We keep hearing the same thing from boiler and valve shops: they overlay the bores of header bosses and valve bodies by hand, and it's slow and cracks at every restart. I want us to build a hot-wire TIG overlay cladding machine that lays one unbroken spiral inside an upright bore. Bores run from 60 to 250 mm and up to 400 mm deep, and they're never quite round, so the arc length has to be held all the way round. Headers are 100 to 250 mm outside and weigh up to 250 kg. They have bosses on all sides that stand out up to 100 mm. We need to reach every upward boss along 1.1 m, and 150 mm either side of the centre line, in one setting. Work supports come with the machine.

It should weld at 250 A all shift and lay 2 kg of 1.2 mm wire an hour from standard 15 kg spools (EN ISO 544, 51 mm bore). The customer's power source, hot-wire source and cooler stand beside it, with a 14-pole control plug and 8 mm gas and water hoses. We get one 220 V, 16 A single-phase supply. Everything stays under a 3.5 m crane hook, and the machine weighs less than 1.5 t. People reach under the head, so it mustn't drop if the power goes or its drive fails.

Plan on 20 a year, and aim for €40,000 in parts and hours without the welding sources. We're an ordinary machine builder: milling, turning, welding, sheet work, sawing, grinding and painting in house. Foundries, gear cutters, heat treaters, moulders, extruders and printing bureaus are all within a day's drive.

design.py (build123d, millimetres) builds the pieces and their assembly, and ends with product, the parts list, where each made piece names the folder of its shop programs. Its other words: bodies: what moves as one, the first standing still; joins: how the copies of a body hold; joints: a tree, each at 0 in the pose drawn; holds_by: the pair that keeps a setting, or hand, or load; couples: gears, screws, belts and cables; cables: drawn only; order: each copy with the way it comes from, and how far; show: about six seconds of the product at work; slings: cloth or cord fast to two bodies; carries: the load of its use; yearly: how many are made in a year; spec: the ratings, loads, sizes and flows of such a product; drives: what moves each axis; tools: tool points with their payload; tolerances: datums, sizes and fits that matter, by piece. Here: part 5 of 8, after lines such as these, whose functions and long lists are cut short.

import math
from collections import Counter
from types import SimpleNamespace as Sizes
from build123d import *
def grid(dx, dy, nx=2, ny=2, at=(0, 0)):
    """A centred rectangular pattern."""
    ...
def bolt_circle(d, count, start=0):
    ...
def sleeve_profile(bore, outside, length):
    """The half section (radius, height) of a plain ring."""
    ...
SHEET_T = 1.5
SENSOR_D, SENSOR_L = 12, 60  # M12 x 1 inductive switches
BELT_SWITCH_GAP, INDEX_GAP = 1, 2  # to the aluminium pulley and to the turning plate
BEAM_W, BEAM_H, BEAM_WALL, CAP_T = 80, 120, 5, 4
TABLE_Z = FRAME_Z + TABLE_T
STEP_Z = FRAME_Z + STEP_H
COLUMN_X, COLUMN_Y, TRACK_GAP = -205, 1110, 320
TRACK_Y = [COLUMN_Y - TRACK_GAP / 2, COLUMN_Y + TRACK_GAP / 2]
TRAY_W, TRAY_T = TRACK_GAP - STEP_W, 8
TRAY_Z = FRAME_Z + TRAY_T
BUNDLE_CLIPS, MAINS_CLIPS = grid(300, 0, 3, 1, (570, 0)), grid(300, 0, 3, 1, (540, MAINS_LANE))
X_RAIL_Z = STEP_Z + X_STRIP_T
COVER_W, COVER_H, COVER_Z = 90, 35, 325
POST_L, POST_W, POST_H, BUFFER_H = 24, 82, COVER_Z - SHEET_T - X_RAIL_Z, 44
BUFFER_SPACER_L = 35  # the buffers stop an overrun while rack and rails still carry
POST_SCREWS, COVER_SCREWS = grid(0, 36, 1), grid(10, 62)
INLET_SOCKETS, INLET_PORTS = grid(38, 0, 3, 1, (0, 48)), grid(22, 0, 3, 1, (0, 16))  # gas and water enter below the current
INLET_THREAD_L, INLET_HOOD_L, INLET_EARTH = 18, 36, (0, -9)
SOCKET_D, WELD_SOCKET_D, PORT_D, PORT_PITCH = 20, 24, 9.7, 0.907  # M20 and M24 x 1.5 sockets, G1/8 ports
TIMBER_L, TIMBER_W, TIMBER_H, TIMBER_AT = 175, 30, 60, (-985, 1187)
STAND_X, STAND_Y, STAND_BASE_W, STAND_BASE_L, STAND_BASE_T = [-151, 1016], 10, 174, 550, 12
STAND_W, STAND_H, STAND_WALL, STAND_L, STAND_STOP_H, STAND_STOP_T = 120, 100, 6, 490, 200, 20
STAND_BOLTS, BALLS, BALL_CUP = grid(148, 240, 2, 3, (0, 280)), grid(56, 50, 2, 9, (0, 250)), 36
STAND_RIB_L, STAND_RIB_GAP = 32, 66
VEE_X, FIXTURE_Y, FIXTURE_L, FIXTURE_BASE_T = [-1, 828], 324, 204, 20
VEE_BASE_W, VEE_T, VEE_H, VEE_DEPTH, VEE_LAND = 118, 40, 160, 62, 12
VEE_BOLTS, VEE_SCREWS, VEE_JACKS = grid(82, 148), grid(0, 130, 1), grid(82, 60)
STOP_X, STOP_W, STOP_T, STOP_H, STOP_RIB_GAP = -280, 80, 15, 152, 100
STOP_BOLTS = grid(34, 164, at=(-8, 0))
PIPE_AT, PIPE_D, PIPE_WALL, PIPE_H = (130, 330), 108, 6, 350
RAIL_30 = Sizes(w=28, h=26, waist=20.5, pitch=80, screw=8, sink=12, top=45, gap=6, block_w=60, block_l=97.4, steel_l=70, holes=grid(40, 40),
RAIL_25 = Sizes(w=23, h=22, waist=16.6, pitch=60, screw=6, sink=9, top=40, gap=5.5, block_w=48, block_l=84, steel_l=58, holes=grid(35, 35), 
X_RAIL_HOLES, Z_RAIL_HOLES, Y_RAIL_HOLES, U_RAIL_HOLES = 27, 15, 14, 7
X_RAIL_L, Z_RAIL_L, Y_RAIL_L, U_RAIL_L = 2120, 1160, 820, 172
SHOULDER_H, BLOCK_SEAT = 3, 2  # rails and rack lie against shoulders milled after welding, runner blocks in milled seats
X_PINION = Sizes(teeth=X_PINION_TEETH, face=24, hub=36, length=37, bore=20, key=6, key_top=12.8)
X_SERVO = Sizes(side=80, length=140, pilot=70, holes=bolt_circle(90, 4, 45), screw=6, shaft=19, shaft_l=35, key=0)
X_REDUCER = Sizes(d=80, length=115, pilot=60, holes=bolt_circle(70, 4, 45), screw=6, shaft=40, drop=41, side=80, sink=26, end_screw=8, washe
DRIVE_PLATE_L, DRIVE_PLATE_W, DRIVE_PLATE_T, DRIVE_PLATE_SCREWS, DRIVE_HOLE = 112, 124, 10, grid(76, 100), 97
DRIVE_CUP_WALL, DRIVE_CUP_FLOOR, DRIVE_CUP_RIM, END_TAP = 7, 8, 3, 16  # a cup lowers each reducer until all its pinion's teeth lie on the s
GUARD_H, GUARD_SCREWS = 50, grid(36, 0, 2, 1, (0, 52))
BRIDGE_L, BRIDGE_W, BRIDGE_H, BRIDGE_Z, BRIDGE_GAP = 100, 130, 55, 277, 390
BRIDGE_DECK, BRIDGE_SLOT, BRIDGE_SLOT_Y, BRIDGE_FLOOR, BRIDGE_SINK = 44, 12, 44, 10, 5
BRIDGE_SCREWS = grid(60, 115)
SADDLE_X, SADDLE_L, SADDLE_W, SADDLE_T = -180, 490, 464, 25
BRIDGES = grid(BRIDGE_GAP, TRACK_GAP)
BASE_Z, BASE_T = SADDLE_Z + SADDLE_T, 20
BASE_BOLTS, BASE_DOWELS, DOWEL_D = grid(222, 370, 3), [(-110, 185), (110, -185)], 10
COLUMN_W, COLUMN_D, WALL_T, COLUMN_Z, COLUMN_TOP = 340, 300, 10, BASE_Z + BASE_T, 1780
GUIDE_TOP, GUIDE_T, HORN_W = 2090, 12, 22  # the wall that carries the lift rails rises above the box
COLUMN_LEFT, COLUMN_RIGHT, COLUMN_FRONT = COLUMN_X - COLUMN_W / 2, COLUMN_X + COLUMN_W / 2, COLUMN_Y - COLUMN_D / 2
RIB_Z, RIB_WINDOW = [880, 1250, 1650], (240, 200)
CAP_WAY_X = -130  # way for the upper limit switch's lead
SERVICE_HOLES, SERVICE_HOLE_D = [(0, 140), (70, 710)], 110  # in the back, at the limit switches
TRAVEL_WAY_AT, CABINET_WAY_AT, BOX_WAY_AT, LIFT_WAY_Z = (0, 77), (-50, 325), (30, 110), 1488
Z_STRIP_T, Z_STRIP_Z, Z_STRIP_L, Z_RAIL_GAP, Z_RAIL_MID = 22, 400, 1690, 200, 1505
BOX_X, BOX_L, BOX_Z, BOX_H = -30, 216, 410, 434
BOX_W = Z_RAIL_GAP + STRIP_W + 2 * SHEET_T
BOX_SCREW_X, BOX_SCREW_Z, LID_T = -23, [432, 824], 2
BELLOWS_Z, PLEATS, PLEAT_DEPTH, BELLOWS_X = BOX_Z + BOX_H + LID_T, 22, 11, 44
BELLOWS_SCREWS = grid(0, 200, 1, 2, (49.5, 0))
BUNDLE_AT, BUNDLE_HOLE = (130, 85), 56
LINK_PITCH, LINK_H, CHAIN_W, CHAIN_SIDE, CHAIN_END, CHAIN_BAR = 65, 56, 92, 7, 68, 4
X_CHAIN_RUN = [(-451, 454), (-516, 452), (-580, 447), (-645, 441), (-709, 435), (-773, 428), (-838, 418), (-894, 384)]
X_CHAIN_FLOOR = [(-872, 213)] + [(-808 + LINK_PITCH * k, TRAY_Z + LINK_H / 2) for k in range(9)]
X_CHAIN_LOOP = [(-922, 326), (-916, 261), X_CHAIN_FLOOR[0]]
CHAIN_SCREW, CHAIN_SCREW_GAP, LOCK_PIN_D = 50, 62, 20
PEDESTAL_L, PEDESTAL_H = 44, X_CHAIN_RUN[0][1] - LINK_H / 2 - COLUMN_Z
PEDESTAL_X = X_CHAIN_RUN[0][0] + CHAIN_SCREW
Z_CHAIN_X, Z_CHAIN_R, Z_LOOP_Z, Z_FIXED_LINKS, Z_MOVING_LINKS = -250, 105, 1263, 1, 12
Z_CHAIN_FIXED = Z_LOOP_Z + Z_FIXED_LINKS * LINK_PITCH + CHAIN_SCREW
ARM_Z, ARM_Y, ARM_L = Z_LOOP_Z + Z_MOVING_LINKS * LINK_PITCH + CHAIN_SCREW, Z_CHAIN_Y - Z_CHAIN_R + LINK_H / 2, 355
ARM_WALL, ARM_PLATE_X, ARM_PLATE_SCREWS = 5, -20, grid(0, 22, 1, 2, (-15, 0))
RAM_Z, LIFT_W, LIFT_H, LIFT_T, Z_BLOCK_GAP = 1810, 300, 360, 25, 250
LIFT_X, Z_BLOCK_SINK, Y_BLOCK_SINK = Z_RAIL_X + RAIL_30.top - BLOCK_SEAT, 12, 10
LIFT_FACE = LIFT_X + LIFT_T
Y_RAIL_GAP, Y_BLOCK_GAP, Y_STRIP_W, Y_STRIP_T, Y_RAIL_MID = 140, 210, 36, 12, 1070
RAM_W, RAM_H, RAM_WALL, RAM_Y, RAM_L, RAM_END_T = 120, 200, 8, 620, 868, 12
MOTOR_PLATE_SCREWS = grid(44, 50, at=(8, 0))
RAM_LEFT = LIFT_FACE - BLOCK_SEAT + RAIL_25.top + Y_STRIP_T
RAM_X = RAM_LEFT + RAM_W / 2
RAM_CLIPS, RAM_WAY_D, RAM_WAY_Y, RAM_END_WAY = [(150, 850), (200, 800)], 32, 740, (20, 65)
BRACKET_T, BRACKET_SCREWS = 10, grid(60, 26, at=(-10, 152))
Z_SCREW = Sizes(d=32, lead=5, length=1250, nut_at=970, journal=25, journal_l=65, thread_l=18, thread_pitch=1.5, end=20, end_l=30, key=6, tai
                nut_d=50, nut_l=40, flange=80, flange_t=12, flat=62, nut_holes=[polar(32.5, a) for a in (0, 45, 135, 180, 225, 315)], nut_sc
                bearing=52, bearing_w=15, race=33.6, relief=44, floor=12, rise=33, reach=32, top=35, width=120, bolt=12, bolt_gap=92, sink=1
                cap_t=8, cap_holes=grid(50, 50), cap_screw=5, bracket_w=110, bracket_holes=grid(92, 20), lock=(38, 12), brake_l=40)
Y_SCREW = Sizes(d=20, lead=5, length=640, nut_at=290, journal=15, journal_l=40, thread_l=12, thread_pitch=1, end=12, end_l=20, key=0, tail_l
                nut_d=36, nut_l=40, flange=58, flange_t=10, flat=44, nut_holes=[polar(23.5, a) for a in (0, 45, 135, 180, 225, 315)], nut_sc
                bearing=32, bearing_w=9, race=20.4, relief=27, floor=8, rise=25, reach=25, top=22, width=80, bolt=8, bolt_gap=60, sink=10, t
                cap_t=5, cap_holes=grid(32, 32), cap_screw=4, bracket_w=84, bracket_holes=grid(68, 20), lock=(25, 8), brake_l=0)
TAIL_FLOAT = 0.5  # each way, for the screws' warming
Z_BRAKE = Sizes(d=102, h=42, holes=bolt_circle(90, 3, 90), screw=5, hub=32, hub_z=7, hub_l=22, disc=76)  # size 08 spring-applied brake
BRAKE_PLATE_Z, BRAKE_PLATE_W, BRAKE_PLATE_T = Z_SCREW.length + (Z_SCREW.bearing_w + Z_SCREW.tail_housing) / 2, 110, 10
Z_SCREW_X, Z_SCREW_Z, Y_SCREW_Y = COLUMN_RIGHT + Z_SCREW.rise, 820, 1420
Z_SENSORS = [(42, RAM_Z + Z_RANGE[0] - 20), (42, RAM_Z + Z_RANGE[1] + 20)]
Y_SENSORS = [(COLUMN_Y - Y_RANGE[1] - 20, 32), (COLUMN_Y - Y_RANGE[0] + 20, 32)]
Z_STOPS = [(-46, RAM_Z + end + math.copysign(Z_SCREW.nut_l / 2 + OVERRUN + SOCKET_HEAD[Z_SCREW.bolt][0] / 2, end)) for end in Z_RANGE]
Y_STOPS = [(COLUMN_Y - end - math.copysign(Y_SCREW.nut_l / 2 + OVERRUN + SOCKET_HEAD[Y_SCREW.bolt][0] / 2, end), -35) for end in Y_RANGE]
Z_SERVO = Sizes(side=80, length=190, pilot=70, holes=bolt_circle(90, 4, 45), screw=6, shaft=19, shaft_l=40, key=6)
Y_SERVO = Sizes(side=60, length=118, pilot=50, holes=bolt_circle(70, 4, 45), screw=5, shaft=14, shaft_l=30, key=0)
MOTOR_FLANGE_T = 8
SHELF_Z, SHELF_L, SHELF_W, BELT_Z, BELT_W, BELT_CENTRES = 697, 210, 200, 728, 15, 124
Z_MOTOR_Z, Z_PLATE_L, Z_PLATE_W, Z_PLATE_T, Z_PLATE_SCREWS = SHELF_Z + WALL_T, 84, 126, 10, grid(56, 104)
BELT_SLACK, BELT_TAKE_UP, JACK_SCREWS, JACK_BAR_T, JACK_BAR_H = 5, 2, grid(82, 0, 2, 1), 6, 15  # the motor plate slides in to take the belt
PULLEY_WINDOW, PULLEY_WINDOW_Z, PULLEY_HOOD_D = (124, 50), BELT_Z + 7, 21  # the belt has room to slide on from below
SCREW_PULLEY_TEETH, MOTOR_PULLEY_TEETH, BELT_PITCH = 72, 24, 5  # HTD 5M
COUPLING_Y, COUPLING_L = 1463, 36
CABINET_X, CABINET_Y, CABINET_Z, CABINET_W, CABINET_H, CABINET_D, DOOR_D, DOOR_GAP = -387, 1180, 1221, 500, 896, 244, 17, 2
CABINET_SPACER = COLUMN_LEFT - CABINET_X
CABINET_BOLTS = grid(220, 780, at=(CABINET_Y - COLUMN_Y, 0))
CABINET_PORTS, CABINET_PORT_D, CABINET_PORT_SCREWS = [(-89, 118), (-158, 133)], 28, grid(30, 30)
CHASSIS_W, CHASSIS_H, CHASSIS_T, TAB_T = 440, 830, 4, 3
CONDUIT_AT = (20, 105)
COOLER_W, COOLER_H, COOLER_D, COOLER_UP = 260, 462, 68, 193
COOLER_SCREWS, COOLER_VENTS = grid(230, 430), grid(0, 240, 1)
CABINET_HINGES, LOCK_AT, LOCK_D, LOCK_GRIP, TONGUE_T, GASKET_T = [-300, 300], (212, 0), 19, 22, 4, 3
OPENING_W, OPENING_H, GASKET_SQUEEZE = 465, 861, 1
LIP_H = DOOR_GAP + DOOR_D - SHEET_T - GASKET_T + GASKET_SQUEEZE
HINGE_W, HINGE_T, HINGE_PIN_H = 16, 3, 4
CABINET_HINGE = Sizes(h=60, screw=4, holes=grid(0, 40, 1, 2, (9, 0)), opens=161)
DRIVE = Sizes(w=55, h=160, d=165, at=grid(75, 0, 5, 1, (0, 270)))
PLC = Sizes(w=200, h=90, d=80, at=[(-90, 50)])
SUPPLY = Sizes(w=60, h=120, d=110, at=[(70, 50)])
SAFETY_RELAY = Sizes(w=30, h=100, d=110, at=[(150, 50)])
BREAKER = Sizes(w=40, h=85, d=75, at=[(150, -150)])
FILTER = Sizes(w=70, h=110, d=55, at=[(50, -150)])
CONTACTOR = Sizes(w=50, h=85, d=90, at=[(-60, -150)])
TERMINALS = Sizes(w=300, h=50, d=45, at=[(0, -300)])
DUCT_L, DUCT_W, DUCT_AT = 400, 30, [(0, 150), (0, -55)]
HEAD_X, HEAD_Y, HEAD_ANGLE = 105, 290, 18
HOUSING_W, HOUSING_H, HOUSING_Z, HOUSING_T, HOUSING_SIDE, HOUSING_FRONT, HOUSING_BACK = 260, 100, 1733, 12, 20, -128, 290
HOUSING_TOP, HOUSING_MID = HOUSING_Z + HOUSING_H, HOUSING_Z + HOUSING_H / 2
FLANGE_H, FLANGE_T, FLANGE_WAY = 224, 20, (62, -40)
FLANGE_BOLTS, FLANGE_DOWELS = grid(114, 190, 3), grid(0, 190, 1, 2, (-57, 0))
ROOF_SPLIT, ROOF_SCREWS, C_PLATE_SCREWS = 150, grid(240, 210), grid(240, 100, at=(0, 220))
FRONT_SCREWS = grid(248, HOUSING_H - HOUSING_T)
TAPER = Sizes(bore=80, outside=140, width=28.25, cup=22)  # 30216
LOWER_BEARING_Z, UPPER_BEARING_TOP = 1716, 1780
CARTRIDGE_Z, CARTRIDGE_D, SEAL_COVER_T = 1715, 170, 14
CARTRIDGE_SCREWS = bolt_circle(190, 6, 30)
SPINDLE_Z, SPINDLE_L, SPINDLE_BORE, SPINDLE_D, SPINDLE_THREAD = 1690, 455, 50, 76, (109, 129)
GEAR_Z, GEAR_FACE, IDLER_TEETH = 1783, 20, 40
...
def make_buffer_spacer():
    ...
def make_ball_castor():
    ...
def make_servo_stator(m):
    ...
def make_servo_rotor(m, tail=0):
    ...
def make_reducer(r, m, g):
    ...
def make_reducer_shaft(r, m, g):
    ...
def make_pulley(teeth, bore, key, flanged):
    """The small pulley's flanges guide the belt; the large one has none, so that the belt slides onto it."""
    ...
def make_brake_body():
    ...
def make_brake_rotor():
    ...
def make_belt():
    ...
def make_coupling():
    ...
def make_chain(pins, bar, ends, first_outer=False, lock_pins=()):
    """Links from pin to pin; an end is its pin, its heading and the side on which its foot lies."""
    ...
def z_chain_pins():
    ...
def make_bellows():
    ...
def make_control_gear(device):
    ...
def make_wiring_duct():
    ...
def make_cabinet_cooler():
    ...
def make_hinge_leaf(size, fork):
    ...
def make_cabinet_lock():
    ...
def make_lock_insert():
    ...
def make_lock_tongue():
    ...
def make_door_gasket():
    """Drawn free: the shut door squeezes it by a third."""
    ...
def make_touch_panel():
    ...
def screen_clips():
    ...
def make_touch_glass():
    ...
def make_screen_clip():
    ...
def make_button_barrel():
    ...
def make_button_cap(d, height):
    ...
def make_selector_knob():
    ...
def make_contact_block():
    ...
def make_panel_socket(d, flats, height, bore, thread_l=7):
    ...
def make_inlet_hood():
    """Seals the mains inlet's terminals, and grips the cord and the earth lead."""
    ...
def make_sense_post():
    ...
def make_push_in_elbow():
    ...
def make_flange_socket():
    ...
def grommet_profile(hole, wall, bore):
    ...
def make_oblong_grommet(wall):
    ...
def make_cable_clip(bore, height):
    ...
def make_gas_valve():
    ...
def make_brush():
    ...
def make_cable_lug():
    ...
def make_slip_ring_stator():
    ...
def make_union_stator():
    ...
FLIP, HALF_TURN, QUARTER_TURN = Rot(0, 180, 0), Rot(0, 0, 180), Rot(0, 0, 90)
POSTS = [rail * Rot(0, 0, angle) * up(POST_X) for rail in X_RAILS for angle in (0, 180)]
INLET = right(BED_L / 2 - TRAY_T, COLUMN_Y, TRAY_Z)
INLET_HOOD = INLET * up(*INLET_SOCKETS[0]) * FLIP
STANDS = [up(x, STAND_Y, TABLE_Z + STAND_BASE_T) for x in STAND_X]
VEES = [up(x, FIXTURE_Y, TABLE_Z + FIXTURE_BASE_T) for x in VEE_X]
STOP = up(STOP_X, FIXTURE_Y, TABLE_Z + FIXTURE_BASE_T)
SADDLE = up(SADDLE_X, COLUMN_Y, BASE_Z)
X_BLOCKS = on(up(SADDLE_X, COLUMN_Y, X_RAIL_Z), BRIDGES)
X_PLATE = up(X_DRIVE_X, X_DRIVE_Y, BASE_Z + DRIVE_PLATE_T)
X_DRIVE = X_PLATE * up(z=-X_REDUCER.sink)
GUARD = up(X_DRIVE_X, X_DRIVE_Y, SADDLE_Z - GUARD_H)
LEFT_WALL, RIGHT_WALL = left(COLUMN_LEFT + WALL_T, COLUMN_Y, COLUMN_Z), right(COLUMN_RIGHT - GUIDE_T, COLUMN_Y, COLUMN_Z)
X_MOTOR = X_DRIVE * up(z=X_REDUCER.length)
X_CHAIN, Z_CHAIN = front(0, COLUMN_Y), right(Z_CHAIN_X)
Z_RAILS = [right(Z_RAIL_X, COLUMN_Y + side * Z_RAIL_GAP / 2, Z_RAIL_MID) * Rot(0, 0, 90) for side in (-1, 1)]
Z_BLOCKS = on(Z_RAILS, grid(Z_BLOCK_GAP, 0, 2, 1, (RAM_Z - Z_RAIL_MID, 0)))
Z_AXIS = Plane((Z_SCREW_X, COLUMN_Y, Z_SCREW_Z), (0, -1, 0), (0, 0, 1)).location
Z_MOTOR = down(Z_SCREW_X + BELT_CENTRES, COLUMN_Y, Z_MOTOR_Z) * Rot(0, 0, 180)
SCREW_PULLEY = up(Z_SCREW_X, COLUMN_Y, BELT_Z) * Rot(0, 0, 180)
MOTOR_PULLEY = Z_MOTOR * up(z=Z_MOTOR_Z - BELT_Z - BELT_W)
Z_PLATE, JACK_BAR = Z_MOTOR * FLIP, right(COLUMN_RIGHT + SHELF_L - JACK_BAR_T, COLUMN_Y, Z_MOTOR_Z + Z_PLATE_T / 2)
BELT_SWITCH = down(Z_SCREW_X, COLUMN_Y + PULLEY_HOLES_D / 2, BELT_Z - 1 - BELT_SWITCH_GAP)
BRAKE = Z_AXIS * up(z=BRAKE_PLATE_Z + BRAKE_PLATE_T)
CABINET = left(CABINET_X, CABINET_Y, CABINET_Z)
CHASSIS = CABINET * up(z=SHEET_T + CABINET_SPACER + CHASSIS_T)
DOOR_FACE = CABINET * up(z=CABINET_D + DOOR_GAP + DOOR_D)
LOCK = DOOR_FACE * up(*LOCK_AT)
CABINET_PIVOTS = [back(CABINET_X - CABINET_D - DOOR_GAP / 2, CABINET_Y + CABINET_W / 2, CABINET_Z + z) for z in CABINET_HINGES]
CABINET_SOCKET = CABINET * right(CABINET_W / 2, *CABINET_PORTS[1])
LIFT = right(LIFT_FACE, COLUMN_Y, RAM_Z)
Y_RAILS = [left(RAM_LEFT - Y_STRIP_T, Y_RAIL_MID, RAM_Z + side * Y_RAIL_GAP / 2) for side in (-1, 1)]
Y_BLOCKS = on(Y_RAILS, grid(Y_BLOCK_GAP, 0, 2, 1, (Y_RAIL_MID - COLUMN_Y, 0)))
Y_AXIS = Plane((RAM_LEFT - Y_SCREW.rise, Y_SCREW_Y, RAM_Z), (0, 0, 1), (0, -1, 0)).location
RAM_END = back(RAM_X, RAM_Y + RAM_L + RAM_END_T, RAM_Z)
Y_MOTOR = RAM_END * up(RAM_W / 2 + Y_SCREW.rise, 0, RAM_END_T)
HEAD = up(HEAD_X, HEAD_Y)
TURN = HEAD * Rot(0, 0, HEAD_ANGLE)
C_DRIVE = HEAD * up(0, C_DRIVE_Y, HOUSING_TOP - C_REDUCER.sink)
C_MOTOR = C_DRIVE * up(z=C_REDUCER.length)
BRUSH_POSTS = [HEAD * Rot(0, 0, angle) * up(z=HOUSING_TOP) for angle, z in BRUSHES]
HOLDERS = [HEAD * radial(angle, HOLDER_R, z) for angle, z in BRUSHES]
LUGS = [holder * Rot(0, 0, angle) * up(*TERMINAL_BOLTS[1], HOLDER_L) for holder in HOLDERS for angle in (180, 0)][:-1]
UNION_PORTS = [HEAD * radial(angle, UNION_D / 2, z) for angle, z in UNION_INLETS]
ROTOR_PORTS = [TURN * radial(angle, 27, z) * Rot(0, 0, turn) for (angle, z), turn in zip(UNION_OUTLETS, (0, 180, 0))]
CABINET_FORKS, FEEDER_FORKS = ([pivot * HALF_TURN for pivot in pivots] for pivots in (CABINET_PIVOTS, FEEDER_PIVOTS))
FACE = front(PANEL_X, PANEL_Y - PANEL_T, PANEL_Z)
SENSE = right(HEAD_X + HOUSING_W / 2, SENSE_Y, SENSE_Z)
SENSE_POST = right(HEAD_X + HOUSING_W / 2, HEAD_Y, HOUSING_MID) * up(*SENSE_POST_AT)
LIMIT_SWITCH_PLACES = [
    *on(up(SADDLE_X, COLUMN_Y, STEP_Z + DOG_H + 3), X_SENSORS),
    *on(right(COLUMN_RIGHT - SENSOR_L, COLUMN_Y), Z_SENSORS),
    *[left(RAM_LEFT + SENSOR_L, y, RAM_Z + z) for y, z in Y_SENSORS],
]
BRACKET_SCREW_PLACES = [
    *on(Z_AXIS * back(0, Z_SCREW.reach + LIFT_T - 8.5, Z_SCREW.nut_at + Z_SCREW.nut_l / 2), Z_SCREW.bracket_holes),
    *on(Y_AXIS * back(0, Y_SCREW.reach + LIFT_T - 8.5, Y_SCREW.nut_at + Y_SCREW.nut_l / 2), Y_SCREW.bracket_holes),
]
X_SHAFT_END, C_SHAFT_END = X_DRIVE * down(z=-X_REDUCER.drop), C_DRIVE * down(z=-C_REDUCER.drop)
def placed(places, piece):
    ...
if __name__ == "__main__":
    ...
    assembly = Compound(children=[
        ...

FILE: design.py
        *placed([post * left(-POST_L / 2, 0, BUFFER_H) for post in POSTS], make_buffer_spacer()),  # Buffer spacer
        *placed([post * left(-POST_L / 2 - BUFFER_SPACER_L, 0, BUFFER_H) for post in POSTS], make_rubber_buffer()),  # Rubber buffer
        *placed([down(0, y, COVER_Z) for y in TRACK_Y], make_rail_cover()),  # Rail cover
        *placed(on(POSTS, COVER_SCREWS, POST_H + SHEET_T), make_button_screw(4, 8)),  # Button screw M4x8
        up(*TIMBER_AT, STEP_Z) * make_timber_block(),  # Timber block-1
        INLET * up(*INLET_SOCKETS[0], TRAY_T) * make_panel_socket(SOCKET_D, 26, 14, 18, INLET_THREAD_L),  # Mains inlet-1
        INLET_HOOD * make_inlet_hood(),  # Inlet hood-1
        INLET * up(*INLET_SOCKETS[1], TRAY_T) * make_panel_socket(WELD_SOCKET_D, 32, 14, 20),  # Welding socket-1
        INLET * up(*INLET_SOCKETS[2], TRAY_T) * make_panel_socket(SOCKET_D, 26, 14, 14),  # Hot wire socket-1
        *placed([place * QUARTER_TURN for place in on(up(0, COLUMN_Y, TRAY_Z), BUNDLE_CLIPS)], make_cable_clip(38, LINK_H / 2)),  # Bundle clamp
        *placed(on(INLET, INLET_PORTS, TRAY_T), make_panel_socket(PORT_D, 14, 14, 8)),  # Inlet fitting
        X_CHAIN * make_chain(X_CHAIN_FLOOR, 40, [(X_CHAIN_FLOOR[-1], 0, -1)], True),  # Travel chain fixed run-1
        *placed(on(up(X_CHAIN_FLOOR[-1][0] + CHAIN_SCREW, COLUMN_Y, TRAY_Z + CHAIN_BAR), grid(0, CHAIN_SCREW_GAP, 1)), make_socket_screw(5, 10)),  # Socket screw M5x10
        *placed([stand * up(z=-STAND_BASE_T) for stand in STANDS], make_stand_base()),  # Stand base
        *placed([stand * back(0, CAP_T, STAND_H / 2) for stand in STANDS], make_stand_tube()),  # Stand tube
        *placed([stand * back(0, 0, STAND_H / 2) for stand in STANDS], make_stand_cap()),  # Stand cap
        *placed([stand * back(0, CAP_T + STAND_L) for stand in STANDS], make_stand_stop()),  # Stand stop
        *placed([stand * right((side * STAND_RIB_GAP - WALL_T) / 2, CAP_T + STAND_L + STAND_STOP_T) for stand in STANDS for side in (-1, 1)], make_stand_rib()),  # Stand rib
        *placed(on(STANDS, BALLS, STAND_H), make_ball_castor()),  # Ball castor
        *placed(on(STANDS, STAND_BOLTS), make_socket_screw(12, 30)),  # Stand bolt
        *placed([vee * up(z=-FIXTURE_BASE_T) for vee in VEES], make_vee_base()),  # Vee base
        *placed([vee * right(-VEE_T / 2) for vee in VEES], make_vee_block()),  # Vee block
        *placed(on([vee * down(z=11 - FIXTURE_BASE_T) for vee in VEES], VEE_SCREWS), make_socket_screw(10, 25)),  # Vee screw
        STOP * up(z=-FIXTURE_BASE_T) * make_stop_base(),  # Stop base-1
        STOP * right(STOP_W / 2 - STOP_T) * make_stop_plate(),  # Stop plate-1
        *placed([STOP * back(STOP_W / 2 - STOP_T, (side * STOP_RIB_GAP - WALL_T) / 2) for side in (-1, 1)], make_stop_rib()),  # Stop rib
        *placed([*on(VEES, VEE_BOLTS), *on(STOP, STOP_BOLTS)], make_socket_screw(12, 35)),  # Fixture bolt
        up(*PIPE_AT, TABLE_Z) * make_sample_pipe(),  # Sample pipe-1
        *placed(X_BLOCKS, make_runner_block(RAIL_30)),  # X runner block
        *placed(on(up(SADDLE_X, COLUMN_Y, BRIDGE_Z), BRIDGES), make_bridge_block()),  # Bridge block
        *placed(on(X_BLOCKS, RAIL_30.holes, BRIDGE_Z + BRIDGE_DECK - BRIDGE_SINK - X_RAIL_Z), make_low_head_screw(8, 16, BRIDGE_SINK)),  # Bridge screw
        SADDLE * up(z=-SADDLE_T) * make_saddle(),  # Saddle-1
        X_PLATE * up(z=-DRIVE_PLATE_T) * make_x_drive_plate(),  # X drive plate-1
        X_DRIVE * make_x_drive_cup(),  # X drive cup-1
        *placed(on(X_PLATE, DRIVE_PLATE_SCREWS), make_socket_screw(8, 20)),  # Socket screw M8x20
        GUARD * make_pinion_guard(),  # Pinion guard-1
        *placed([place * FLIP for place in on(GUARD, GUARD_SCREWS)], make_socket_screw(6, 60)),  # Socket screw M6x60
        *placed(on(SADDLE, shifted(BRIDGE_SCREWS, BRIDGES), -9), make_socket_screw(8, 30)),  # Socket screw M8x30
        X_DRIVE * make_reducer(X_REDUCER, X_SERVO, X_PINION),  # X reducer-1
        X_DRIVE * make_reducer_shaft(X_REDUCER, X_SERVO, X_PINION),  # X reducer shaft-1
        X_MOTOR * make_servo_stator(X_SERVO),  # X servo-1
        X_MOTOR * make_servo_rotor(X_SERVO),  # X rotor-1
        *placed([*on(X_MOTOR, X_SERVO.holes, MOTOR_FLANGE_T), *on(X_DRIVE * FLIP, X_REDUCER.holes, DRIVE_CUP_FLOOR)], make_socket_screw(6, 20)),  # Socket screw M6x20
        X_DRIVE * up(z=-X_REDUCER.drop) * make_x_pinion(),  # X pinion-1
        X_SHAFT_END * make_ring(sleeve_profile(*X_REDUCER.washer), 0),  # X pinion washer-1
        X_SHAFT_END * up(z=X_REDUCER.washer[2]) * make_socket_screw(8, 16),  # X pinion screw-1
        SADDLE * make_column_base(),  # Column base-1
        *placed(on(SADDLE, BASE_DOWELS, -21), make_ring(sleeve_profile(0, DOWEL_D, 40), 1)),  # Column dowel
        *placed(on(SADDLE, BASE_BOLTS, BASE_T), make_socket_screw(16, 40)),  # Column bolt
        front(COLUMN_X, COLUMN_FRONT + WALL_T, COLUMN_Z) * make_column_front(),  # Column front-1
        front(COLUMN_X, COLUMN_FRONT + COLUMN_D, COLUMN_Z) * make_column_back(),  # Column back-1
        LEFT_WALL * make_column_left_wall(),  # Column left wall-1
        RIGHT_WALL * make_column_right_wall(),  # Column right wall-1
        RIGHT_WALL * up(0, PULLEY_WINDOW_Z - COLUMN_Z, -PULLEY_HOOD_D) * make_pulley_hood(),  # Pulley hood-1
        *placed([up(COLUMN_X, COLUMN_Y, z) for z in RIB_Z], make_column_rib()),  # Column rib
        up(COLUMN_X, COLUMN_Y, COLUMN_TOP) * make_column_cap(),  # Column cap-1
        *placed([up(COLUMN_X, COLUMN_Y, COLUMN_Z) * Rot(0, 0, angle) * right(x, COLUMN_D / 2) for angle in (0, 180) for x in (2 - COLUMN_W / 2, COLUMN_W / 2 - WALL_T - 2)], make_column_gusset()),  # Column gusset
        *placed([rail * up(Z_STRIP_Z - Z_RAIL_MID, 0, -Z_STRIP_T) for rail in Z_RAILS], make_z_rail_strip()),  # Z rail strip
        up(COLUMN_RIGHT, COLUMN_Y, SHELF_Z) * make_motor_shelf(),  # Motor shelf-1
        JACK_BAR * make_jack_bar(),  # Jack bar-1
        *placed(Z_RAILS, make_rail(RAIL_30, Z_RAIL_L, Z_RAIL_HOLES)),  # Z rail
        *placed(on(Z_RAILS, rail_holes(RAIL_30, Z_RAIL_HOLES), RAIL_30.h - RAIL_30.sink), make_socket_screw(8, 30)),  # Socket screw M8x30
        *placed(on(right(COLUMN_RIGHT, COLUMN_Y), Z_STOPS), make_socket_screw(12, 12)),  # Z stop screw
        *placed([LEFT_WALL * up(*TRAVEL_WAY_AT) * QUARTER_TURN, LEFT_WALL * up(*CABINET_WAY_AT), front(Z_CHAIN_X, COLUMN_FRONT + WALL_T, LIFT_WAY_Z)], make_oblong_grommet(WALL_T)),  # Column grommet

        RIGHT_WALL * up(*BOX_WAY_AT) * make_oblong_grommet(GUIDE_T),  # Guide wall grommet-1
        up(CAP_WAY_X, COLUMN_Y + Z_SENSORS[1][0], COLUMN_TOP + WALL_T) * make_ring(grommet_profile(16, WALL_T, 12), 0),  # Cap grommet-1
        *placed([back(COLUMN_X + x, COLUMN_FRONT + COLUMN_D, COLUMN_Z + z) for x, z in SERVICE_HOLES], make_ring(grommet_profile(SERVICE_HOLE_D, WALL_T, 0), 0)),  # Service plug
        Z_AXIS * make_ball_screw(Z_SCREW),  # Z ball screw-1
        Z_AXIS * up(z=Z_SCREW.nut_at) * make_ball_nut(Z_SCREW),  # Z ball nut-1
        Z_AXIS * up(z=Z_SCREW.nut_at) * make_z_nut_bracket(),  # Z nut bracket-1
        *placed(on(Z_AXIS * down(z=Z_SCREW.nut_at - Z_SCREW.flange_t), Z_SCREW.nut_holes), make_socket_screw(8, 25)),  # Socket screw M8x25
        Z_AXIS * make_z_thrust_housing(),  # Z thrust housing-1
        Z_AXIS * make_z_thrust_cap(),  # Z thrust cap-1
        *placed(on(Z_AXIS, Z_SCREW.cap_holes, cap_height(Z_SCREW)), make_socket_screw(5, 16)),  # Socket screw M5x16
        Z_AXIS * FLIP * make_ring(outer_ring(Z_SCREW.race, Z_SCREW.bearing, 2 * Z_SCREW.bearing_w), 0.3),  # Z thrust outer rings-1
        Z_AXIS * FLIP * make_ring(inner_ring(Z_SCREW.journal, Z_SCREW.race, 2 * Z_SCREW.bearing_w), 0.3),  # Z thrust inner rings-1
        Z_AXIS * down(z=-2 * Z_SCREW.bearing_w) * make_z_bearing_spacer(),  # Z bearing spacer-1
        Z_AXIS * down(z=Z_SCREW.thread_l - Z_SCREW.journal_l - 1) * make_lock_nut(Z_SCREW.journal, *Z_SCREW.lock),  # Z lock nut-1
        Z_AXIS * up(z=Z_SCREW.length + Z_SCREW.bearing_w / 2) * make_z_tail_housing(),  # Z tail housing-1
        Z_AXIS * up(z=Z_SCREW.length + TAIL_FLOAT) * make_ring(outer_ring(Z_SCREW.race, Z_SCREW.bearing, Z_SCREW.bearing_w), 0.3),  # Z tail outer ring-1
        Z_AXIS * up(z=Z_SCREW.length + TAIL_FLOAT) * make_ring(inner_ring(Z_SCREW.journal, Z_SCREW.race, Z_SCREW.bearing_w), 0.3),  # Z tail inner ring-1
        Z_AXIS * up(z=Z_SCREW.length + Z_SCREW.bearing_w + 2 * TAIL_FLOAT) * make_circlip(Z_SCREW),  # Z circlip-1
        *placed(on(Z_AXIS * back(0, Z_SCREW.top - Z_SCREW.sink), housing_bolts(Z_SCREW)), make_socket_screw(12, 65)),  # Z housing bolt
        BRAKE * up(z=-BRAKE_PLATE_T) * make_z_brake_plate(),  # Z brake plate-1
        *placed(on(BRAKE, Z_SCREW.cap_holes, -5.5), make_socket_screw(5, 16)),  # Socket screw M5x16
        BRAKE * make_brake_body(),  # Z brake-1
        BRAKE * make_brake_rotor(),  # Z brake rotor-1
        *placed(on(BRAKE, Z_BRAKE.holes, Z_BRAKE.h), make_socket_screw(5, 50)),  # Z brake screw
        *placed([Z_AXIS * seat for seat in key_seats(Z_SCREW)], make_parallel_key(Z_SCREW.key, Z_SCREW.key)),  # Z screw key
        SCREW_PULLEY * make_pulley(SCREW_PULLEY_TEETH, Z_SCREW.end, Z_SCREW.key, False),  # Screw pulley-1
        Z_MOTOR * make_servo_stator(Z_SERVO),  # Z servo-1
        Z_MOTOR * make_servo_rotor(Z_SERVO),  # Z rotor-1
        *placed(on(Z_MOTOR, Z_SERVO.holes, MOTOR_FLANGE_T), make_socket_screw(6, 16)),  # Socket screw M6x16
        Z_PLATE * make_z_motor_plate(),  # Z motor plate-1
        *placed(on(Z_PLATE, Z_PLATE_SCREWS, Z_PLATE_T), make_socket_screw(6, 20)),  # Socket screw M6x20
        *placed(on(JACK_BAR, JACK_SCREWS, JACK_BAR_T), make_socket_screw(5, 20)),  # Socket screw M5x20
        BELT_SWITCH * make_ring(sleeve_profile(0, SENSOR_D, SENSOR_L)),  # Belt switch-1
        MOTOR_PULLEY * make_pulley(MOTOR_PULLEY_TEETH, Z_SERVO.shaft, Z_SERVO.key, True),  # Motor pulley-1
        *placed([SCREW_PULLEY * left(-Z_SCREW.end / 2 - 8, 0, BELT_W + 7), MOTOR_PULLEY * left(-Z_SERVO.shaft / 2 - 8, 0, BELT_W + 7)], make_set_screw(5, 8)),  # Pulley screw
        up(Z_SCREW_X, COLUMN_Y, BELT_Z) * make_belt(),  # Belt-1
        left(BOX_X + BOX_L, COLUMN_Y, BOX_Z + BOX_H / 2) * make_foot_box(),  # Foot box-1
        up(0, COLUMN_Y, BOX_Z + BOX_H) * make_foot_box_lid(),  # Foot box lid-1
        up(0, COLUMN_Y, BOX_Z) * make_foot_box_floor(),  # Foot box floor-1
        *placed([face(BOX_SCREW_X, COLUMN_Y + side * BOX_W / 2, z) for face, side in ((front, -1), (back, 1)) for z in BOX_SCREW_Z], make_button_screw(5, 10)),  # Button screw M5x10
        up(0, COLUMN_Y, BELLOWS_Z) * make_bellows(),  # Bellows-1
        *placed([*on(up(0, COLUMN_Y, BELLOWS_Z + LID_T), BELLOWS_SCREWS), *on(down(0, COLUMN_Y, RAM_Z - LIFT_H / 2 - LID_T), BELLOWS_SCREWS)], make_button_screw(4, 8)),  # Button screw M4x8
        up(PEDESTAL_X, COLUMN_Y, COLUMN_Z) * make_chain_pedestal(),  # Chain pedestal-1
        X_CHAIN * make_chain(X_CHAIN_RUN + X_CHAIN_LOOP, 56, [(X_CHAIN_RUN[0], 0, -1)], True, X_CHAIN_RUN),  # Travel chain moving run-1
        *placed(on([X_CHAIN * up(z=z) for z in (CHAIN_W / 2 - CHAIN_SIDE, -CHAIN_W / 2 - 1)], X_CHAIN_RUN), make_ring(sleeve_profile(0, LOCK_PIN_D, CHAIN_SIDE + 1))),  # Chain lock pin
        *placed(on(up(PEDESTAL_X, COLUMN_Y, COLUMN_Z + PEDESTAL_H + CHAIN_BAR), grid(0, CHAIN_SCREW_GAP, 1)), make_socket_screw(5, 65)),  # Pedestal screw
        Z_CHAIN * make_chain(z_chain_pins()[:2], 40, [(z_chain_pins()[0], 90, -1)]),  # Lift chain fixed run-1
        Z_CHAIN * make_chain(z_chain_pins()[1:], 62, [(z_chain_pins()[-1], 90, -1)], True),  # Lift chain moving run-1
        *placed(on(front(Z_CHAIN_X, COLUMN_FRONT - CHAIN_BAR, Z_CHAIN_FIXED), grid(CHAIN_SCREW_GAP, 0, 2, 1)), make_socket_screw(5, 12)),  # Lift chain foot screw
        *placed(on(front(Z_CHAIN_X, ARM_Y - CHAIN_BAR, ARM_Z), grid(CHAIN_SCREW_GAP, 0, 2, 1)), make_socket_screw(5, 10)),  # Socket screw M5x10
        CABINET * make_cabinet_shell(),  # Cabinet shell-1
        CABINET * front(0, CABINET_H / 2) * make_cabinet_roof(),  # Cabinet roof-1
        CABINET * front(0, SHEET_T - CABINET_H / 2) * make_cabinet_floor(),  # Cabinet floor-1
        CABINET * up(z=CABINET_D - TAB_T) * make_cabinet_frame(),  # Cabinet frame-1
        *placed([CABINET * radial(angle, OPENING_W / 2, CABINET_D + LIP_H / 2) for angle in (0, 180)], make_side_lip()),  # Side lip
        *placed([CABINET * radial(angle, OPENING_H / 2, CABINET_D + LIP_H / 2) for angle in (90, 270)], make_cross_lip()),  # Cross lip
        *placed(on([CABINET * up(z=z) for z in (-CABINET_SPACER, SHEET_T)], CABINET_BOLTS), make_cabinet_spacer()),  # Cabinet spacer
        CHASSIS * up(z=-CHASSIS_T) * make_mounting_plate(),  # Mounting plate-1
        *placed(on(CHASSIS, CABINET_BOLTS), make_socket_screw(8, 40)),  # Cabinet bolt
        *placed(on(CHASSIS, DRIVE.at), make_control_gear(DRIVE)),  # Servo drive
        *placed(on(CHASSIS, PLC.at), make_control_gear(PLC)),  # PLC
        *placed(on(CHASSIS, SUPPLY.at), make_control_gear(SUPPLY)),  # Power supply
        *placed(on(CHASSIS, SAFETY_RELAY.at), make_control_gear(SAFETY_RELAY)),  # Safety relay
        *placed(on(CHASSIS, BREAKER.at), make_control_gear(BREAKER)),  # Breaker
        *placed(on(CHASSIS, FILTER.at), make_control_gear(FILTER)),  # Mains filter
        *placed(on(CHASSIS, CONTACTOR.at), make_control_gear(CONTACTOR)),  # Contactor
        *placed(on(CHASSIS, TERMINALS.at), make_control_gear(TERMINALS)),  # Terminal strip
        *placed(on(CHASSIS, DUCT_AT), make_wiring_duct()),  # Wiring duct
        *placed(on(CHASSIS, control_gear_screws(), 2), make_button_screw(4, 6)),  # Control gear screw
        CABINET * front(0, SHEET_T - CABINET_H / 2) * up(*CONDUIT_AT) * make_oblong_grommet(SHEET_T),  # Floor grommet-1
        up(0, COLUMN_Y, BELLOWS_Z) * up(*BUNDLE_AT) * make_ring(grommet_profile(BUNDLE_HOLE, LID_T, 46), 0),  # Lid grommet-1
        CABINET * right(CABINET_W / 2, *CABINET_PORTS[0]) * make_ring(grommet_profile(CABINET_PORT_D, SHEET_T, 0), 0),  # Blind grommet-1
        CABINET_SOCKET * down(z=-SHEET_T) * make_flange_socket(),  # Welder socket-1
        *placed(on(CABINET_SOCKET, CABINET_PORT_SCREWS), make_button_screw(3, 6)),  # Welder socket screw
        DOOR_FACE * down(z=-SHEET_T) * make_door_gasket(),  # Door gasket-1
        DOOR_FACE * FLIP * make_cabinet_door(),  # Cabinet door-1
        DOOR_FACE * up(0, COOLER_UP) * make_cabinet_cooler(),  # Cabinet cooler-1
        *placed(on(DOOR_FACE * down(0, COOLER_UP, -SHEET_T), COOLER_SCREWS), make_button_screw(5, 10)),  # Button screw M5x10
        LOCK * make_cabinet_lock(),  # Cabinet lock-1
        LOCK * down(z=-SHEET_T) * make_nut(LOCK_D, 24, 5),  # Cabinet lock nut-1
        LOCK * make_lock_insert(),  # Lock insert-1
        LOCK * down(z=-LOCK_GRIP) * make_lock_tongue(),  # Lock tongue-1
        LOCK * down(z=-LOCK_GRIP - TONGUE_T) * make_button_screw(6, 8),  # Tongue screw-1
        *placed(CABINET_PIVOTS, make_hinge_leaf(CABINET_HINGE, False)),  # Cabinet hinge leaf
        *placed(CABINET_FORKS, make_hinge_leaf(CABINET_HINGE, True)),  # Cabinet hinge fork
        *placed(on(CABINET_FORKS + CABINET_PIVOTS, CABINET_HINGE.holes, HINGE_T), make_button_screw(4, 8)),  # Cabinet hinge screw
        LIFT * up(z=-LIFT_T) * make_lift_plate(),  # Lift plate-1
        *placed(Z_BLOCKS, make_runner_block(RAIL_30)),  # Z runner block
        *placed(on(Z_BLOCKS, RAIL_30.holes, RAIL_30.top - BLOCK_SEAT + LIFT_T - Z_BLOCK_SINK), make_socket_screw(8, 20)),  # Socket screw M8x20
        *placed(Y_BLOCKS, make_runner_block(RAIL_25)),  # Y runner block
        *placed(on(Y_BLOCKS, RAIL_25.holes, RAIL_25.top - BLOCK_SEAT + LIFT_T - Y_BLOCK_SINK), make_socket_screw(6, 20)),  # Socket screw M6x20
        LIFT * make_arm_bracket(),  # Arm bracket-1
        left(LIFT_FACE, ARM_Y + TUBE / 2, ARM_Z) * make_chain_arm(),  # Chain arm-1
        *placed(on(LIFT, BRACKET_SCREWS, BRACKET_T), make_socket_screw(8, 25)),  # Socket screw M8x25
        front(ARM_PLATE_X, ARM_Y, ARM_Z) * make_cable_tie_plate(),  # Cable tie plate-1
        *placed(on(front(ARM_PLATE_X, ARM_Y, ARM_Z), ARM_PLATE_SCREWS, TAB_T), make_button_screw(5, 8)),  # Tie plate screw
        back(RAM_X, RAM_Y, RAM_Z) * make_ram_tube(),  # Ram tube-1
        *placed([rail * up(z=-Y_STRIP_T) * turn for rail, turn in zip(Y_RAILS, (HALF_TURN, Location()))], make_y_rail_strip()),  # Y rail strip
        front(HEAD_X, RAM_Y, RAM_Z) * make_ram_flange(),  # Ram flange-1
        RAM_END * up(z=-RAM_END_T) * make_ram_end_plate(),  # Ram end plate-1
        RAM_END * make_y_motor_plate(),  # Y motor plate-1
        *placed(on(RAM_END, MOTOR_PLATE_SCREWS, RAM_END_T), make_socket_screw(8, 25)),  # Socket screw M8x25
        *placed(Y_RAILS, make_rail(RAIL_25, Y_RAIL_L, Y_RAIL_HOLES)),  # Y rail
        *placed(on(Y_RAILS, rail_holes(RAIL_25, Y_RAIL_HOLES), RAIL_25.h - RAIL_25.sink), make_socket_screw(6, 20)),  # Socket screw M6x20
        *placed(on(up(z=RAM_Z + RAM_H / 2), RAM_CLIPS), make_cable_clip(42, 35)),  # Cable clip
        *placed(LIMIT_SWITCH_PLACES, make_ring(sleeve_profile(0, SENSOR_D, SENSOR_L))),  # Limit switch
        *placed([left(RAM_LEFT, y, RAM_Z + z) for y, z in Y_STOPS], make_socket_screw(8, 8)),  # Y stop screw
        up(RAM_X, RAM_WAY_Y, RAM_Z + RAM_H / 2) * make_ring(grommet_profile(RAM_WAY_D, RAM_WALL, 24), 0),  # Ram grommet-1
        RAM_END * up(*RAM_END_WAY) * make_ring(grommet_profile(RAM_WAY_D, RAM_END_T, 16), 0),  # Ram end grommet-1
        *placed([right(RAM_LEFT + RAM_W, y, RAM_Z + z) for y, z in Y_SENSORS], make_ring(grommet_profile(RAM_WAY_D, RAM_WALL, 0), 0)),  # Ram plug
        front(HEAD_X, RAM_Y - 2 * FLANGE_T, RAM_Z) * up(*FLANGE_WAY) * make_ring(grommet_profile(RAM_WAY_D, FLANGE_T, 6), 0),  # Housing grommet-1
        Y_AXIS * make_ball_screw(Y_SCREW),  # Y ball screw-1
        Y_AXIS * up(z=Y_SCREW.nut_at) * make_ball_nut(Y_SCREW),  # Y ball nut-1
        Y_AXIS * up(z=Y_SCREW.nut_at) * make_y_nut_bracket(),  # Y nut bracket-1
        *placed(on(Y_AXIS * down(z=Y_SCREW.nut_at - Y_SCREW.flange_t), Y_SCREW.nut_holes), make_socket_screw(6, 20)),  # Socket screw M6x20
        *placed(BRACKET_SCREW_PLACES, make_socket_screw(8, 30)),  # Socket screw M8x30
        Y_AXIS * make_y_thrust_housing(),  # Y thrust housing-1
        Y_AXIS * make_y_thrust_cap(),  # Y thrust cap-1
        *placed(on(Y_AXIS, Y_SCREW.cap_holes, cap_height(Y_SCREW)), make_socket_screw(4, 12)),  # Y cap screw
        Y_AXIS * FLIP * make_ring(outer_ring(Y_SCREW.race, Y_SCREW.bearing, 2 * Y_SCREW.bearing_w), 0.3),  # Y thrust outer rings-1
        Y_AXIS * FLIP * make_ring(inner_ring(Y_SCREW.journal, Y_SCREW.race, 2 * Y_SCREW.bearing_w), 0.3),  # Y thrust inner rings-1
        Y_AXIS * down(z=-2 * Y_SCREW.bearing_w) * make_y_bearing_spacer(),  # Y bearing spacer-1
        Y_AXIS * down(z=Y_SCREW.thread_l - Y_SCREW.journal_l - 1) * make_lock_nut(Y_SCREW.journal, *Y_SCREW.lock),  # Y lock nut-1
        Y_AXIS * up(z=Y_SCREW.length + Y_SCREW.bearing_w / 2) * make_y_tail_housing(),  # Y tail housing-1
        Y_AXIS * up(z=Y_SCREW.length + TAIL_FLOAT) * make_ring(outer_ring(Y_SCREW.race, Y_SCREW.bearing, Y_SCREW.bearing_w), 0.3),  # Y tail outer ring-1
        Y_AXIS * up(z=Y_SCREW.length + TAIL_FLOAT) * make_ring(inner_ring(Y_SCREW.journal, Y_SCREW.race, Y_SCREW.bearing_w), 0.3),  # Y tail inner ring-1
        Y_AXIS * up(z=Y_SCREW.length + Y_SCREW.bearing_w + 2 * TAIL_FLOAT) * make_circlip(Y_SCREW),  # Y circlip-1
        *placed(on(Y_AXIS * back(0, Y_SCREW.top - Y_SCREW.sink), housing_bolts(Y_SCREW)), make_socket_screw(8, 45)),  # Y housing bolt
        back(RAM_LEFT - Y_SCREW.rise, COUPLING_Y, RAM_Z) * make_coupling(),  # Y coupling-1
        Y_MOTOR * make_servo_stator(Y_SERVO),  # Y servo-1
        Y_MOTOR * make_servo_rotor(Y_SERVO),  # Y rotor-1
        *placed(on(Y_MOTOR, Y_SERVO.holes, MOTOR_FLANGE_T), make_socket_screw(5, 16)),  # Socket screw M5x16
        HEAD * up(z=HOUSING_Z) * make_housing_floor(),  # Housing floor-1
        right(PAD_X, HEAD_Y, HOUSING_MID) * make_housing_left_side(),  # Housing left side-1
        right(HEAD_X + HOUSING_W / 2 - HOUSING_SIDE, HEAD_Y, HOUSING_MID) * make_housing_right_side(),  # Housing right side-1
        front(HEAD_X, RAM_Y - FLANGE_T, RAM_Z) * make_housing_back(),  # Housing back-1
        *placed(on(front(HEAD_X, RAM_Y - 2 * FLANGE_T, RAM_Z), FLANGE_BOLTS), make_socket_screw(10, 35)),  # Flange bolt
        *placed(on(front(HEAD_X, RAM_Y, RAM_Z), FLANGE_DOWELS), make_ring(sleeve_profile(0, DOWEL_D, 2 * FLANGE_T), 1)),  # Flange dowel
        HEAD * up(z=HOUSING_TOP - HOUSING_T) * make_housing_roof(),  # Housing roof-1
        HEAD * up(z=HOUSING_TOP - HOUSING_T) * make_c_drive_plate(),  # C drive plate-1
        C_DRIVE * make_c_drive_cup(),  # C drive cup-1
        *placed(on(HEAD, ROOF_SCREWS + C_PLATE_SCREWS, HOUSING_TOP - 6.5), make_socket_screw(6, 16)),  # Socket screw M6x16
        HEAD * front(0, HOUSING_FRONT, HOUSING_MID) * make_housing_cover(),  # Housing cover-1
        *placed(on(HEAD * front(0, HOUSING_FRONT, HOUSING_MID), FRONT_SCREWS, PANEL_T), make_button_screw(4, 8)),  # Button screw M4x8
        HEAD * up(z=CARTRIDGE_Z) * make_bearing_cartridge(),  # Bearing cartridge-1
        HEAD * up(z=CARTRIDGE_Z - SEAL_COVER_T) * make_seal_cover(),  # Seal cover-1
        HEAD * up(z=CARTRIDGE_Z - 12) * make_ring([(49.8, 0), (60.1, 0), (60.1, 12), (58, 12), (58, 2), (52, 3), (52, 9), (49.8, 9)], 0),  # Lip seal-1
        *placed(on(HEAD * down(z=CARTRIDGE_Z - SEAL_COVER_T + 8.5), CARTRIDGE_SCREWS), make_socket_screw(8, 35)),  # Socket screw M8x35
        *placed([HEAD * down(z=LOWER_BEARING_Z + TAPER.width), HEAD * up(z=UPPER_BEARING_TOP - TAPER.width)], make_taper_cup()),  # Spindle bearing cup
        *placed([HEAD * down(z=LOWER_BEARING_Z + TAPER.width), HEAD * up(z=UPPER_BEARING_TOP - TAPER.width)], make_taper_cone()),  # Spindle bearing cone
        HEAD * up(0, IDLER_Y, HOUSING_Z + HOUSING_T) * make_idler_post(),  # Idler post-1
        *placed(on(HEAD * up(0, IDLER_Y, HOUSING_Z + HOUSING_T), IDLER_POST_SCREWS, IDLER_FLANGE_T), make_socket_screw(8, 20)),  # Socket screw M8x20
        HEAD * up(0, IDLER_Y, GEAR_Z) * Rot(0, 0, 180 / IDLER_TEETH) * make_idler_gear(),  # Idler gear-1
        HEAD * up(0, IDLER_Y, GEAR_Z) * make_ring(sleeve_profile(20, IDLER_BORE + 0.06, GEAR_FACE)),  # Idler bush-1
        HEAD * up(0, IDLER_Y, GEAR_Z + GEAR_FACE + 0.3) * make_ring(sleeve_profile(8.4, 24, 2), 0),  # Idler washer-1
        HEAD * up(0, IDLER_Y, GEAR_Z + GEAR_FACE + 2.3) * make_socket_screw(8, 12),  # Idler screw-1
        C_DRIVE * make_reducer(C_REDUCER, C_SERVO, C_PINION),  # C reducer-1
        C_DRIVE * make_reducer_shaft(C_REDUCER, C_SERVO, C_PINION),  # C reducer shaft-1
        C_MOTOR * make_servo_stator(C_SERVO),  # C servo-1
        C_MOTOR * make_servo_rotor(C_SERVO),  # C rotor-1
        *placed([*on(C_MOTOR, C_SERVO.holes, MOTOR_FLANGE_T), *on(C_DRIVE * FLIP, C_REDUCER.holes, DRIVE_CUP_FLOOR)], make_socket_screw(5, 20)),  # Socket screw M5x20
        C_DRIVE * up(z=-C_REDUCER.drop) * make_c_pinion(),  # C pinion-1
        C_SHAFT_END * make_ring(sleeve_profile(*C_REDUCER.washer), 0),  # C pinion washer-1
        C_SHAFT_END * up(z=C_REDUCER.washer[2]) * make_socket_screw(5, 16),  # Socket screw M5x16
        HEAD * up(*INDEX_AT, SPINDLE_Z + INDEX_GAP) * make_ring(sleeve_profile(0, SENSOR_D, SENSOR_L)),  # Index switch-1
        *placed(BRUSH_POSTS[:2], make_low_brush_post()),  # Low brush post
        *placed(BRUSH_POSTS[2:], make_high_brush_post()),  # High brush post

        *placed(on(BRUSH_POSTS, BRUSH_POST_SCREWS, BRUSH_POST_FOOT), make_socket_screw(5, 20)),  # Socket screw M5x20
        *placed(HOLDERS, make_brush_holder()),  # Brush holder
        *placed(on([HEAD * Rot(0, 0, angle) * up(z=z + HOLDER_H / 2) for angle, z in BRUSHES], HOLDER_SCREWS), make_socket_screw(5, 45)),  # Holder screw
        *placed([holder * up(z=RING_D / 2 - HOLDER_R) for holder in HOLDERS], make_brush()),  # Brush
        *placed([holder * up(z=HOLDER_POCKET + SPRING_SEAT - BRUSH_SPRING.fitted) for holder in HOLDERS], make_brush_spring()),  # Brush spring
        *placed(LUGS, make_cable_lug()),  # Cable lug
        *placed([lug * up(z=2.5) for lug in LUGS], make_hexagon_bolt(8, 16, 13, 5.3)),  # Terminal bolt
        *placed(on(HEAD, bolt_circle(2 * STAY_R, 2), HOUSING_TOP), make_torque_stay()),  # Torque stay
        HEAD * up(z=DRUM_Z) * make_slip_ring_stator(),  # Slip ring stator-1
        *placed([right(PAD_X - k * PAD_T, HEAD_Y, HOUSING_MID) for k in (2, 1)], make_frame_pad()),  # Frame pad
        right(MAST_X + TUBE / 2, HEAD_Y, MAST_Z + TUBE / 2) * make_frame_bar(),  # Frame bar-1
        up(MAST_X, HEAD_Y, MAST_Z) * make_frame_mast(),  # Frame mast-1
        front(MAST_X - TUBE / 2, HEAD_Y + TUBE / 2 + STAND_T, MAST_Z) * make_frame_knee(),  # Frame knee-1
        up(MAST_X, HEAD_Y, MAST_TOP) * make_frame_top(),  # Frame top-1
        front(MAST_X + TUBE / 2, HEAD_Y + STAND_T / 2, MAST_TOP) * make_frame_gusset(),  # Frame gusset-1
        up(HANGER_X, HEAD_Y, PANEL_Z + PANEL_H / 2) * make_panel_hanger(),  # Panel hanger-1
        *placed(on(left(PAD_X - 2 * PAD_T, HEAD_Y, HOUSING_MID), PAD_SCREWS), make_socket_screw(8, 35)),  # Socket screw M8x35
        HEAD * up(z=MAST_TOP + TOP_T) * make_union_plate(),  # Union plate-1
        *placed(on(HEAD, REACH_SCREWS, MAST_TOP + 2 * TOP_T), make_socket_screw(6, 16)),  # Socket screw M6x16
        HEAD * up(z=UNION_SPLIT) * make_union_stator(),  # Union stator-1
        *placed(on(HEAD, UNION_PEGS, UNION_TOP), make_socket_screw(5, 8)),  # Union top screw
        *placed(UNION_PORTS[1:] + ROTOR_PORTS[1:], make_push_in_elbow()),  # Union elbow
        front(PANEL_X, PANEL_Y + PANEL_D, PANEL_Z) * make_panel_shell(),  # Panel shell-1
        up(PANEL_X, PANEL_Y, PANEL_Z - PANEL_H / 2) * make_panel_floor(),  # Panel floor-1
        up(PANEL_X, PANEL_Y, PANEL_Z + PANEL_H / 2 - PANEL_ROOF_T) * make_panel_roof(),  # Panel roof-1
        FACE * up(z=-2 * PANEL_T) * make_panel_front(),  # Panel front-1
        *placed(on(down(HANGER_X, HEAD_Y, PANEL_Z + PANEL_H / 2 - PANEL_ROOF_T), HANGER_SCREWS), make_socket_screw(6, 12)),  # Hanger screw
        back(PANEL_X + PANEL_WAY[0], PANEL_Y + PANEL_D, PANEL_Z + PANEL_WAY[1]) * make_ring(grommet_profile(CABINET_PORT_D, PANEL_T, 18), 0),  # Panel grommet-1
        FACE * up(z=-PANEL_T) * make_panel_face(),  # Panel face-1
        *placed(on(FACE, FACE_SCREWS), make_button_screw(4, 8)),  # Button screw M4x8
        FACE * up(*SCREEN_AT) * make_touch_panel(),  # Touch panel-1
        FACE * up(*SCREEN_AT) * make_touch_glass(),  # Touch glass-1
        *placed([FACE * up(*SCREEN_AT) * clip for clip in screen_clips()], make_screen_clip()),  # Screen clip
        *placed(on(FACE, BUTTONS[:14]), make_button_barrel()),  # Button barrel
        FACE * up(*BUTTONS[0]) * make_button_cap(27, 18),  # Power lens-1
        FACE * up(*BUTTONS[1]) * make_button_cap(27, 18),  # Welding lens-1
        FACE * up(*BUTTONS[2]) * make_button_cap(27, 16),  # White cap-1
        *placed(on(FACE, [BUTTONS[k] for k in (4, 5, 6, 7)]), make_button_cap(22.5, 11)),  # Green cap
        *placed(on(FACE, [BUTTONS[k] for k in (3, 10, 11, 12, 13)]), make_button_cap(22.5, 11)),  # Yellow cap
        FACE * up(*BUTTONS[8]) * make_button_cap(40, 22),  # Stop mushroom-1
        FACE * up(*BUTTONS[9]) * make_button_cap(40, 22),  # Start mushroom-1
        FACE * up(*BUTTONS[14]) * make_button_barrel(),  # Selector barrel-1
        FACE * up(*BUTTONS[14]) * make_selector_knob(),  # Selector knob-1
        FACE * up(*BUTTONS[15]) * make_button_barrel(),  # Emergency barrel-1
        FACE * up(*BUTTONS[15]) * make_button_cap(40, 26),  # Emergency mushroom-1
        *placed(on(FACE, BUTTONS, -PANEL_T), make_contact_block()),  # Contact block
        SENSE * make_sensing_box(),  # Sensing box-1
        *placed(on(SENSE, SENSE_SCREWS, 43), make_socket_screw(4, 50)),  # Sensing box screw
        SENSE_POST * make_sense_post(),  # Work sense post-1
        *placed(on(SENSE * up(0, BOARD_UP), BOARD_SCREWS), make_standoff()),  # Board standoff
        SENSE * up(0, BOARD_UP, STANDOFF_L) * make_arc_voltage_board(),  # Arc voltage board-1
        *placed(on(SENSE * up(0, BOARD_UP), BOARD_SCREWS, STANDOFF_L + BOARD_T), make_button_screw(3, 6)),  # Board screw
        SENSE * up(VALVE_SCREWS[0][0], 0, SENSE_D) * make_gas_valve(),  # Gas valve-1
        *placed(on(SENSE, VALVE_SCREWS, SENSE_D + 2), make_tapping_screw(2.9, 9.5)),  # Tapping screw 2.9x9.5
        TURN * up(z=SPINDLE_Z) * make_spindle(),  # Spindle-1
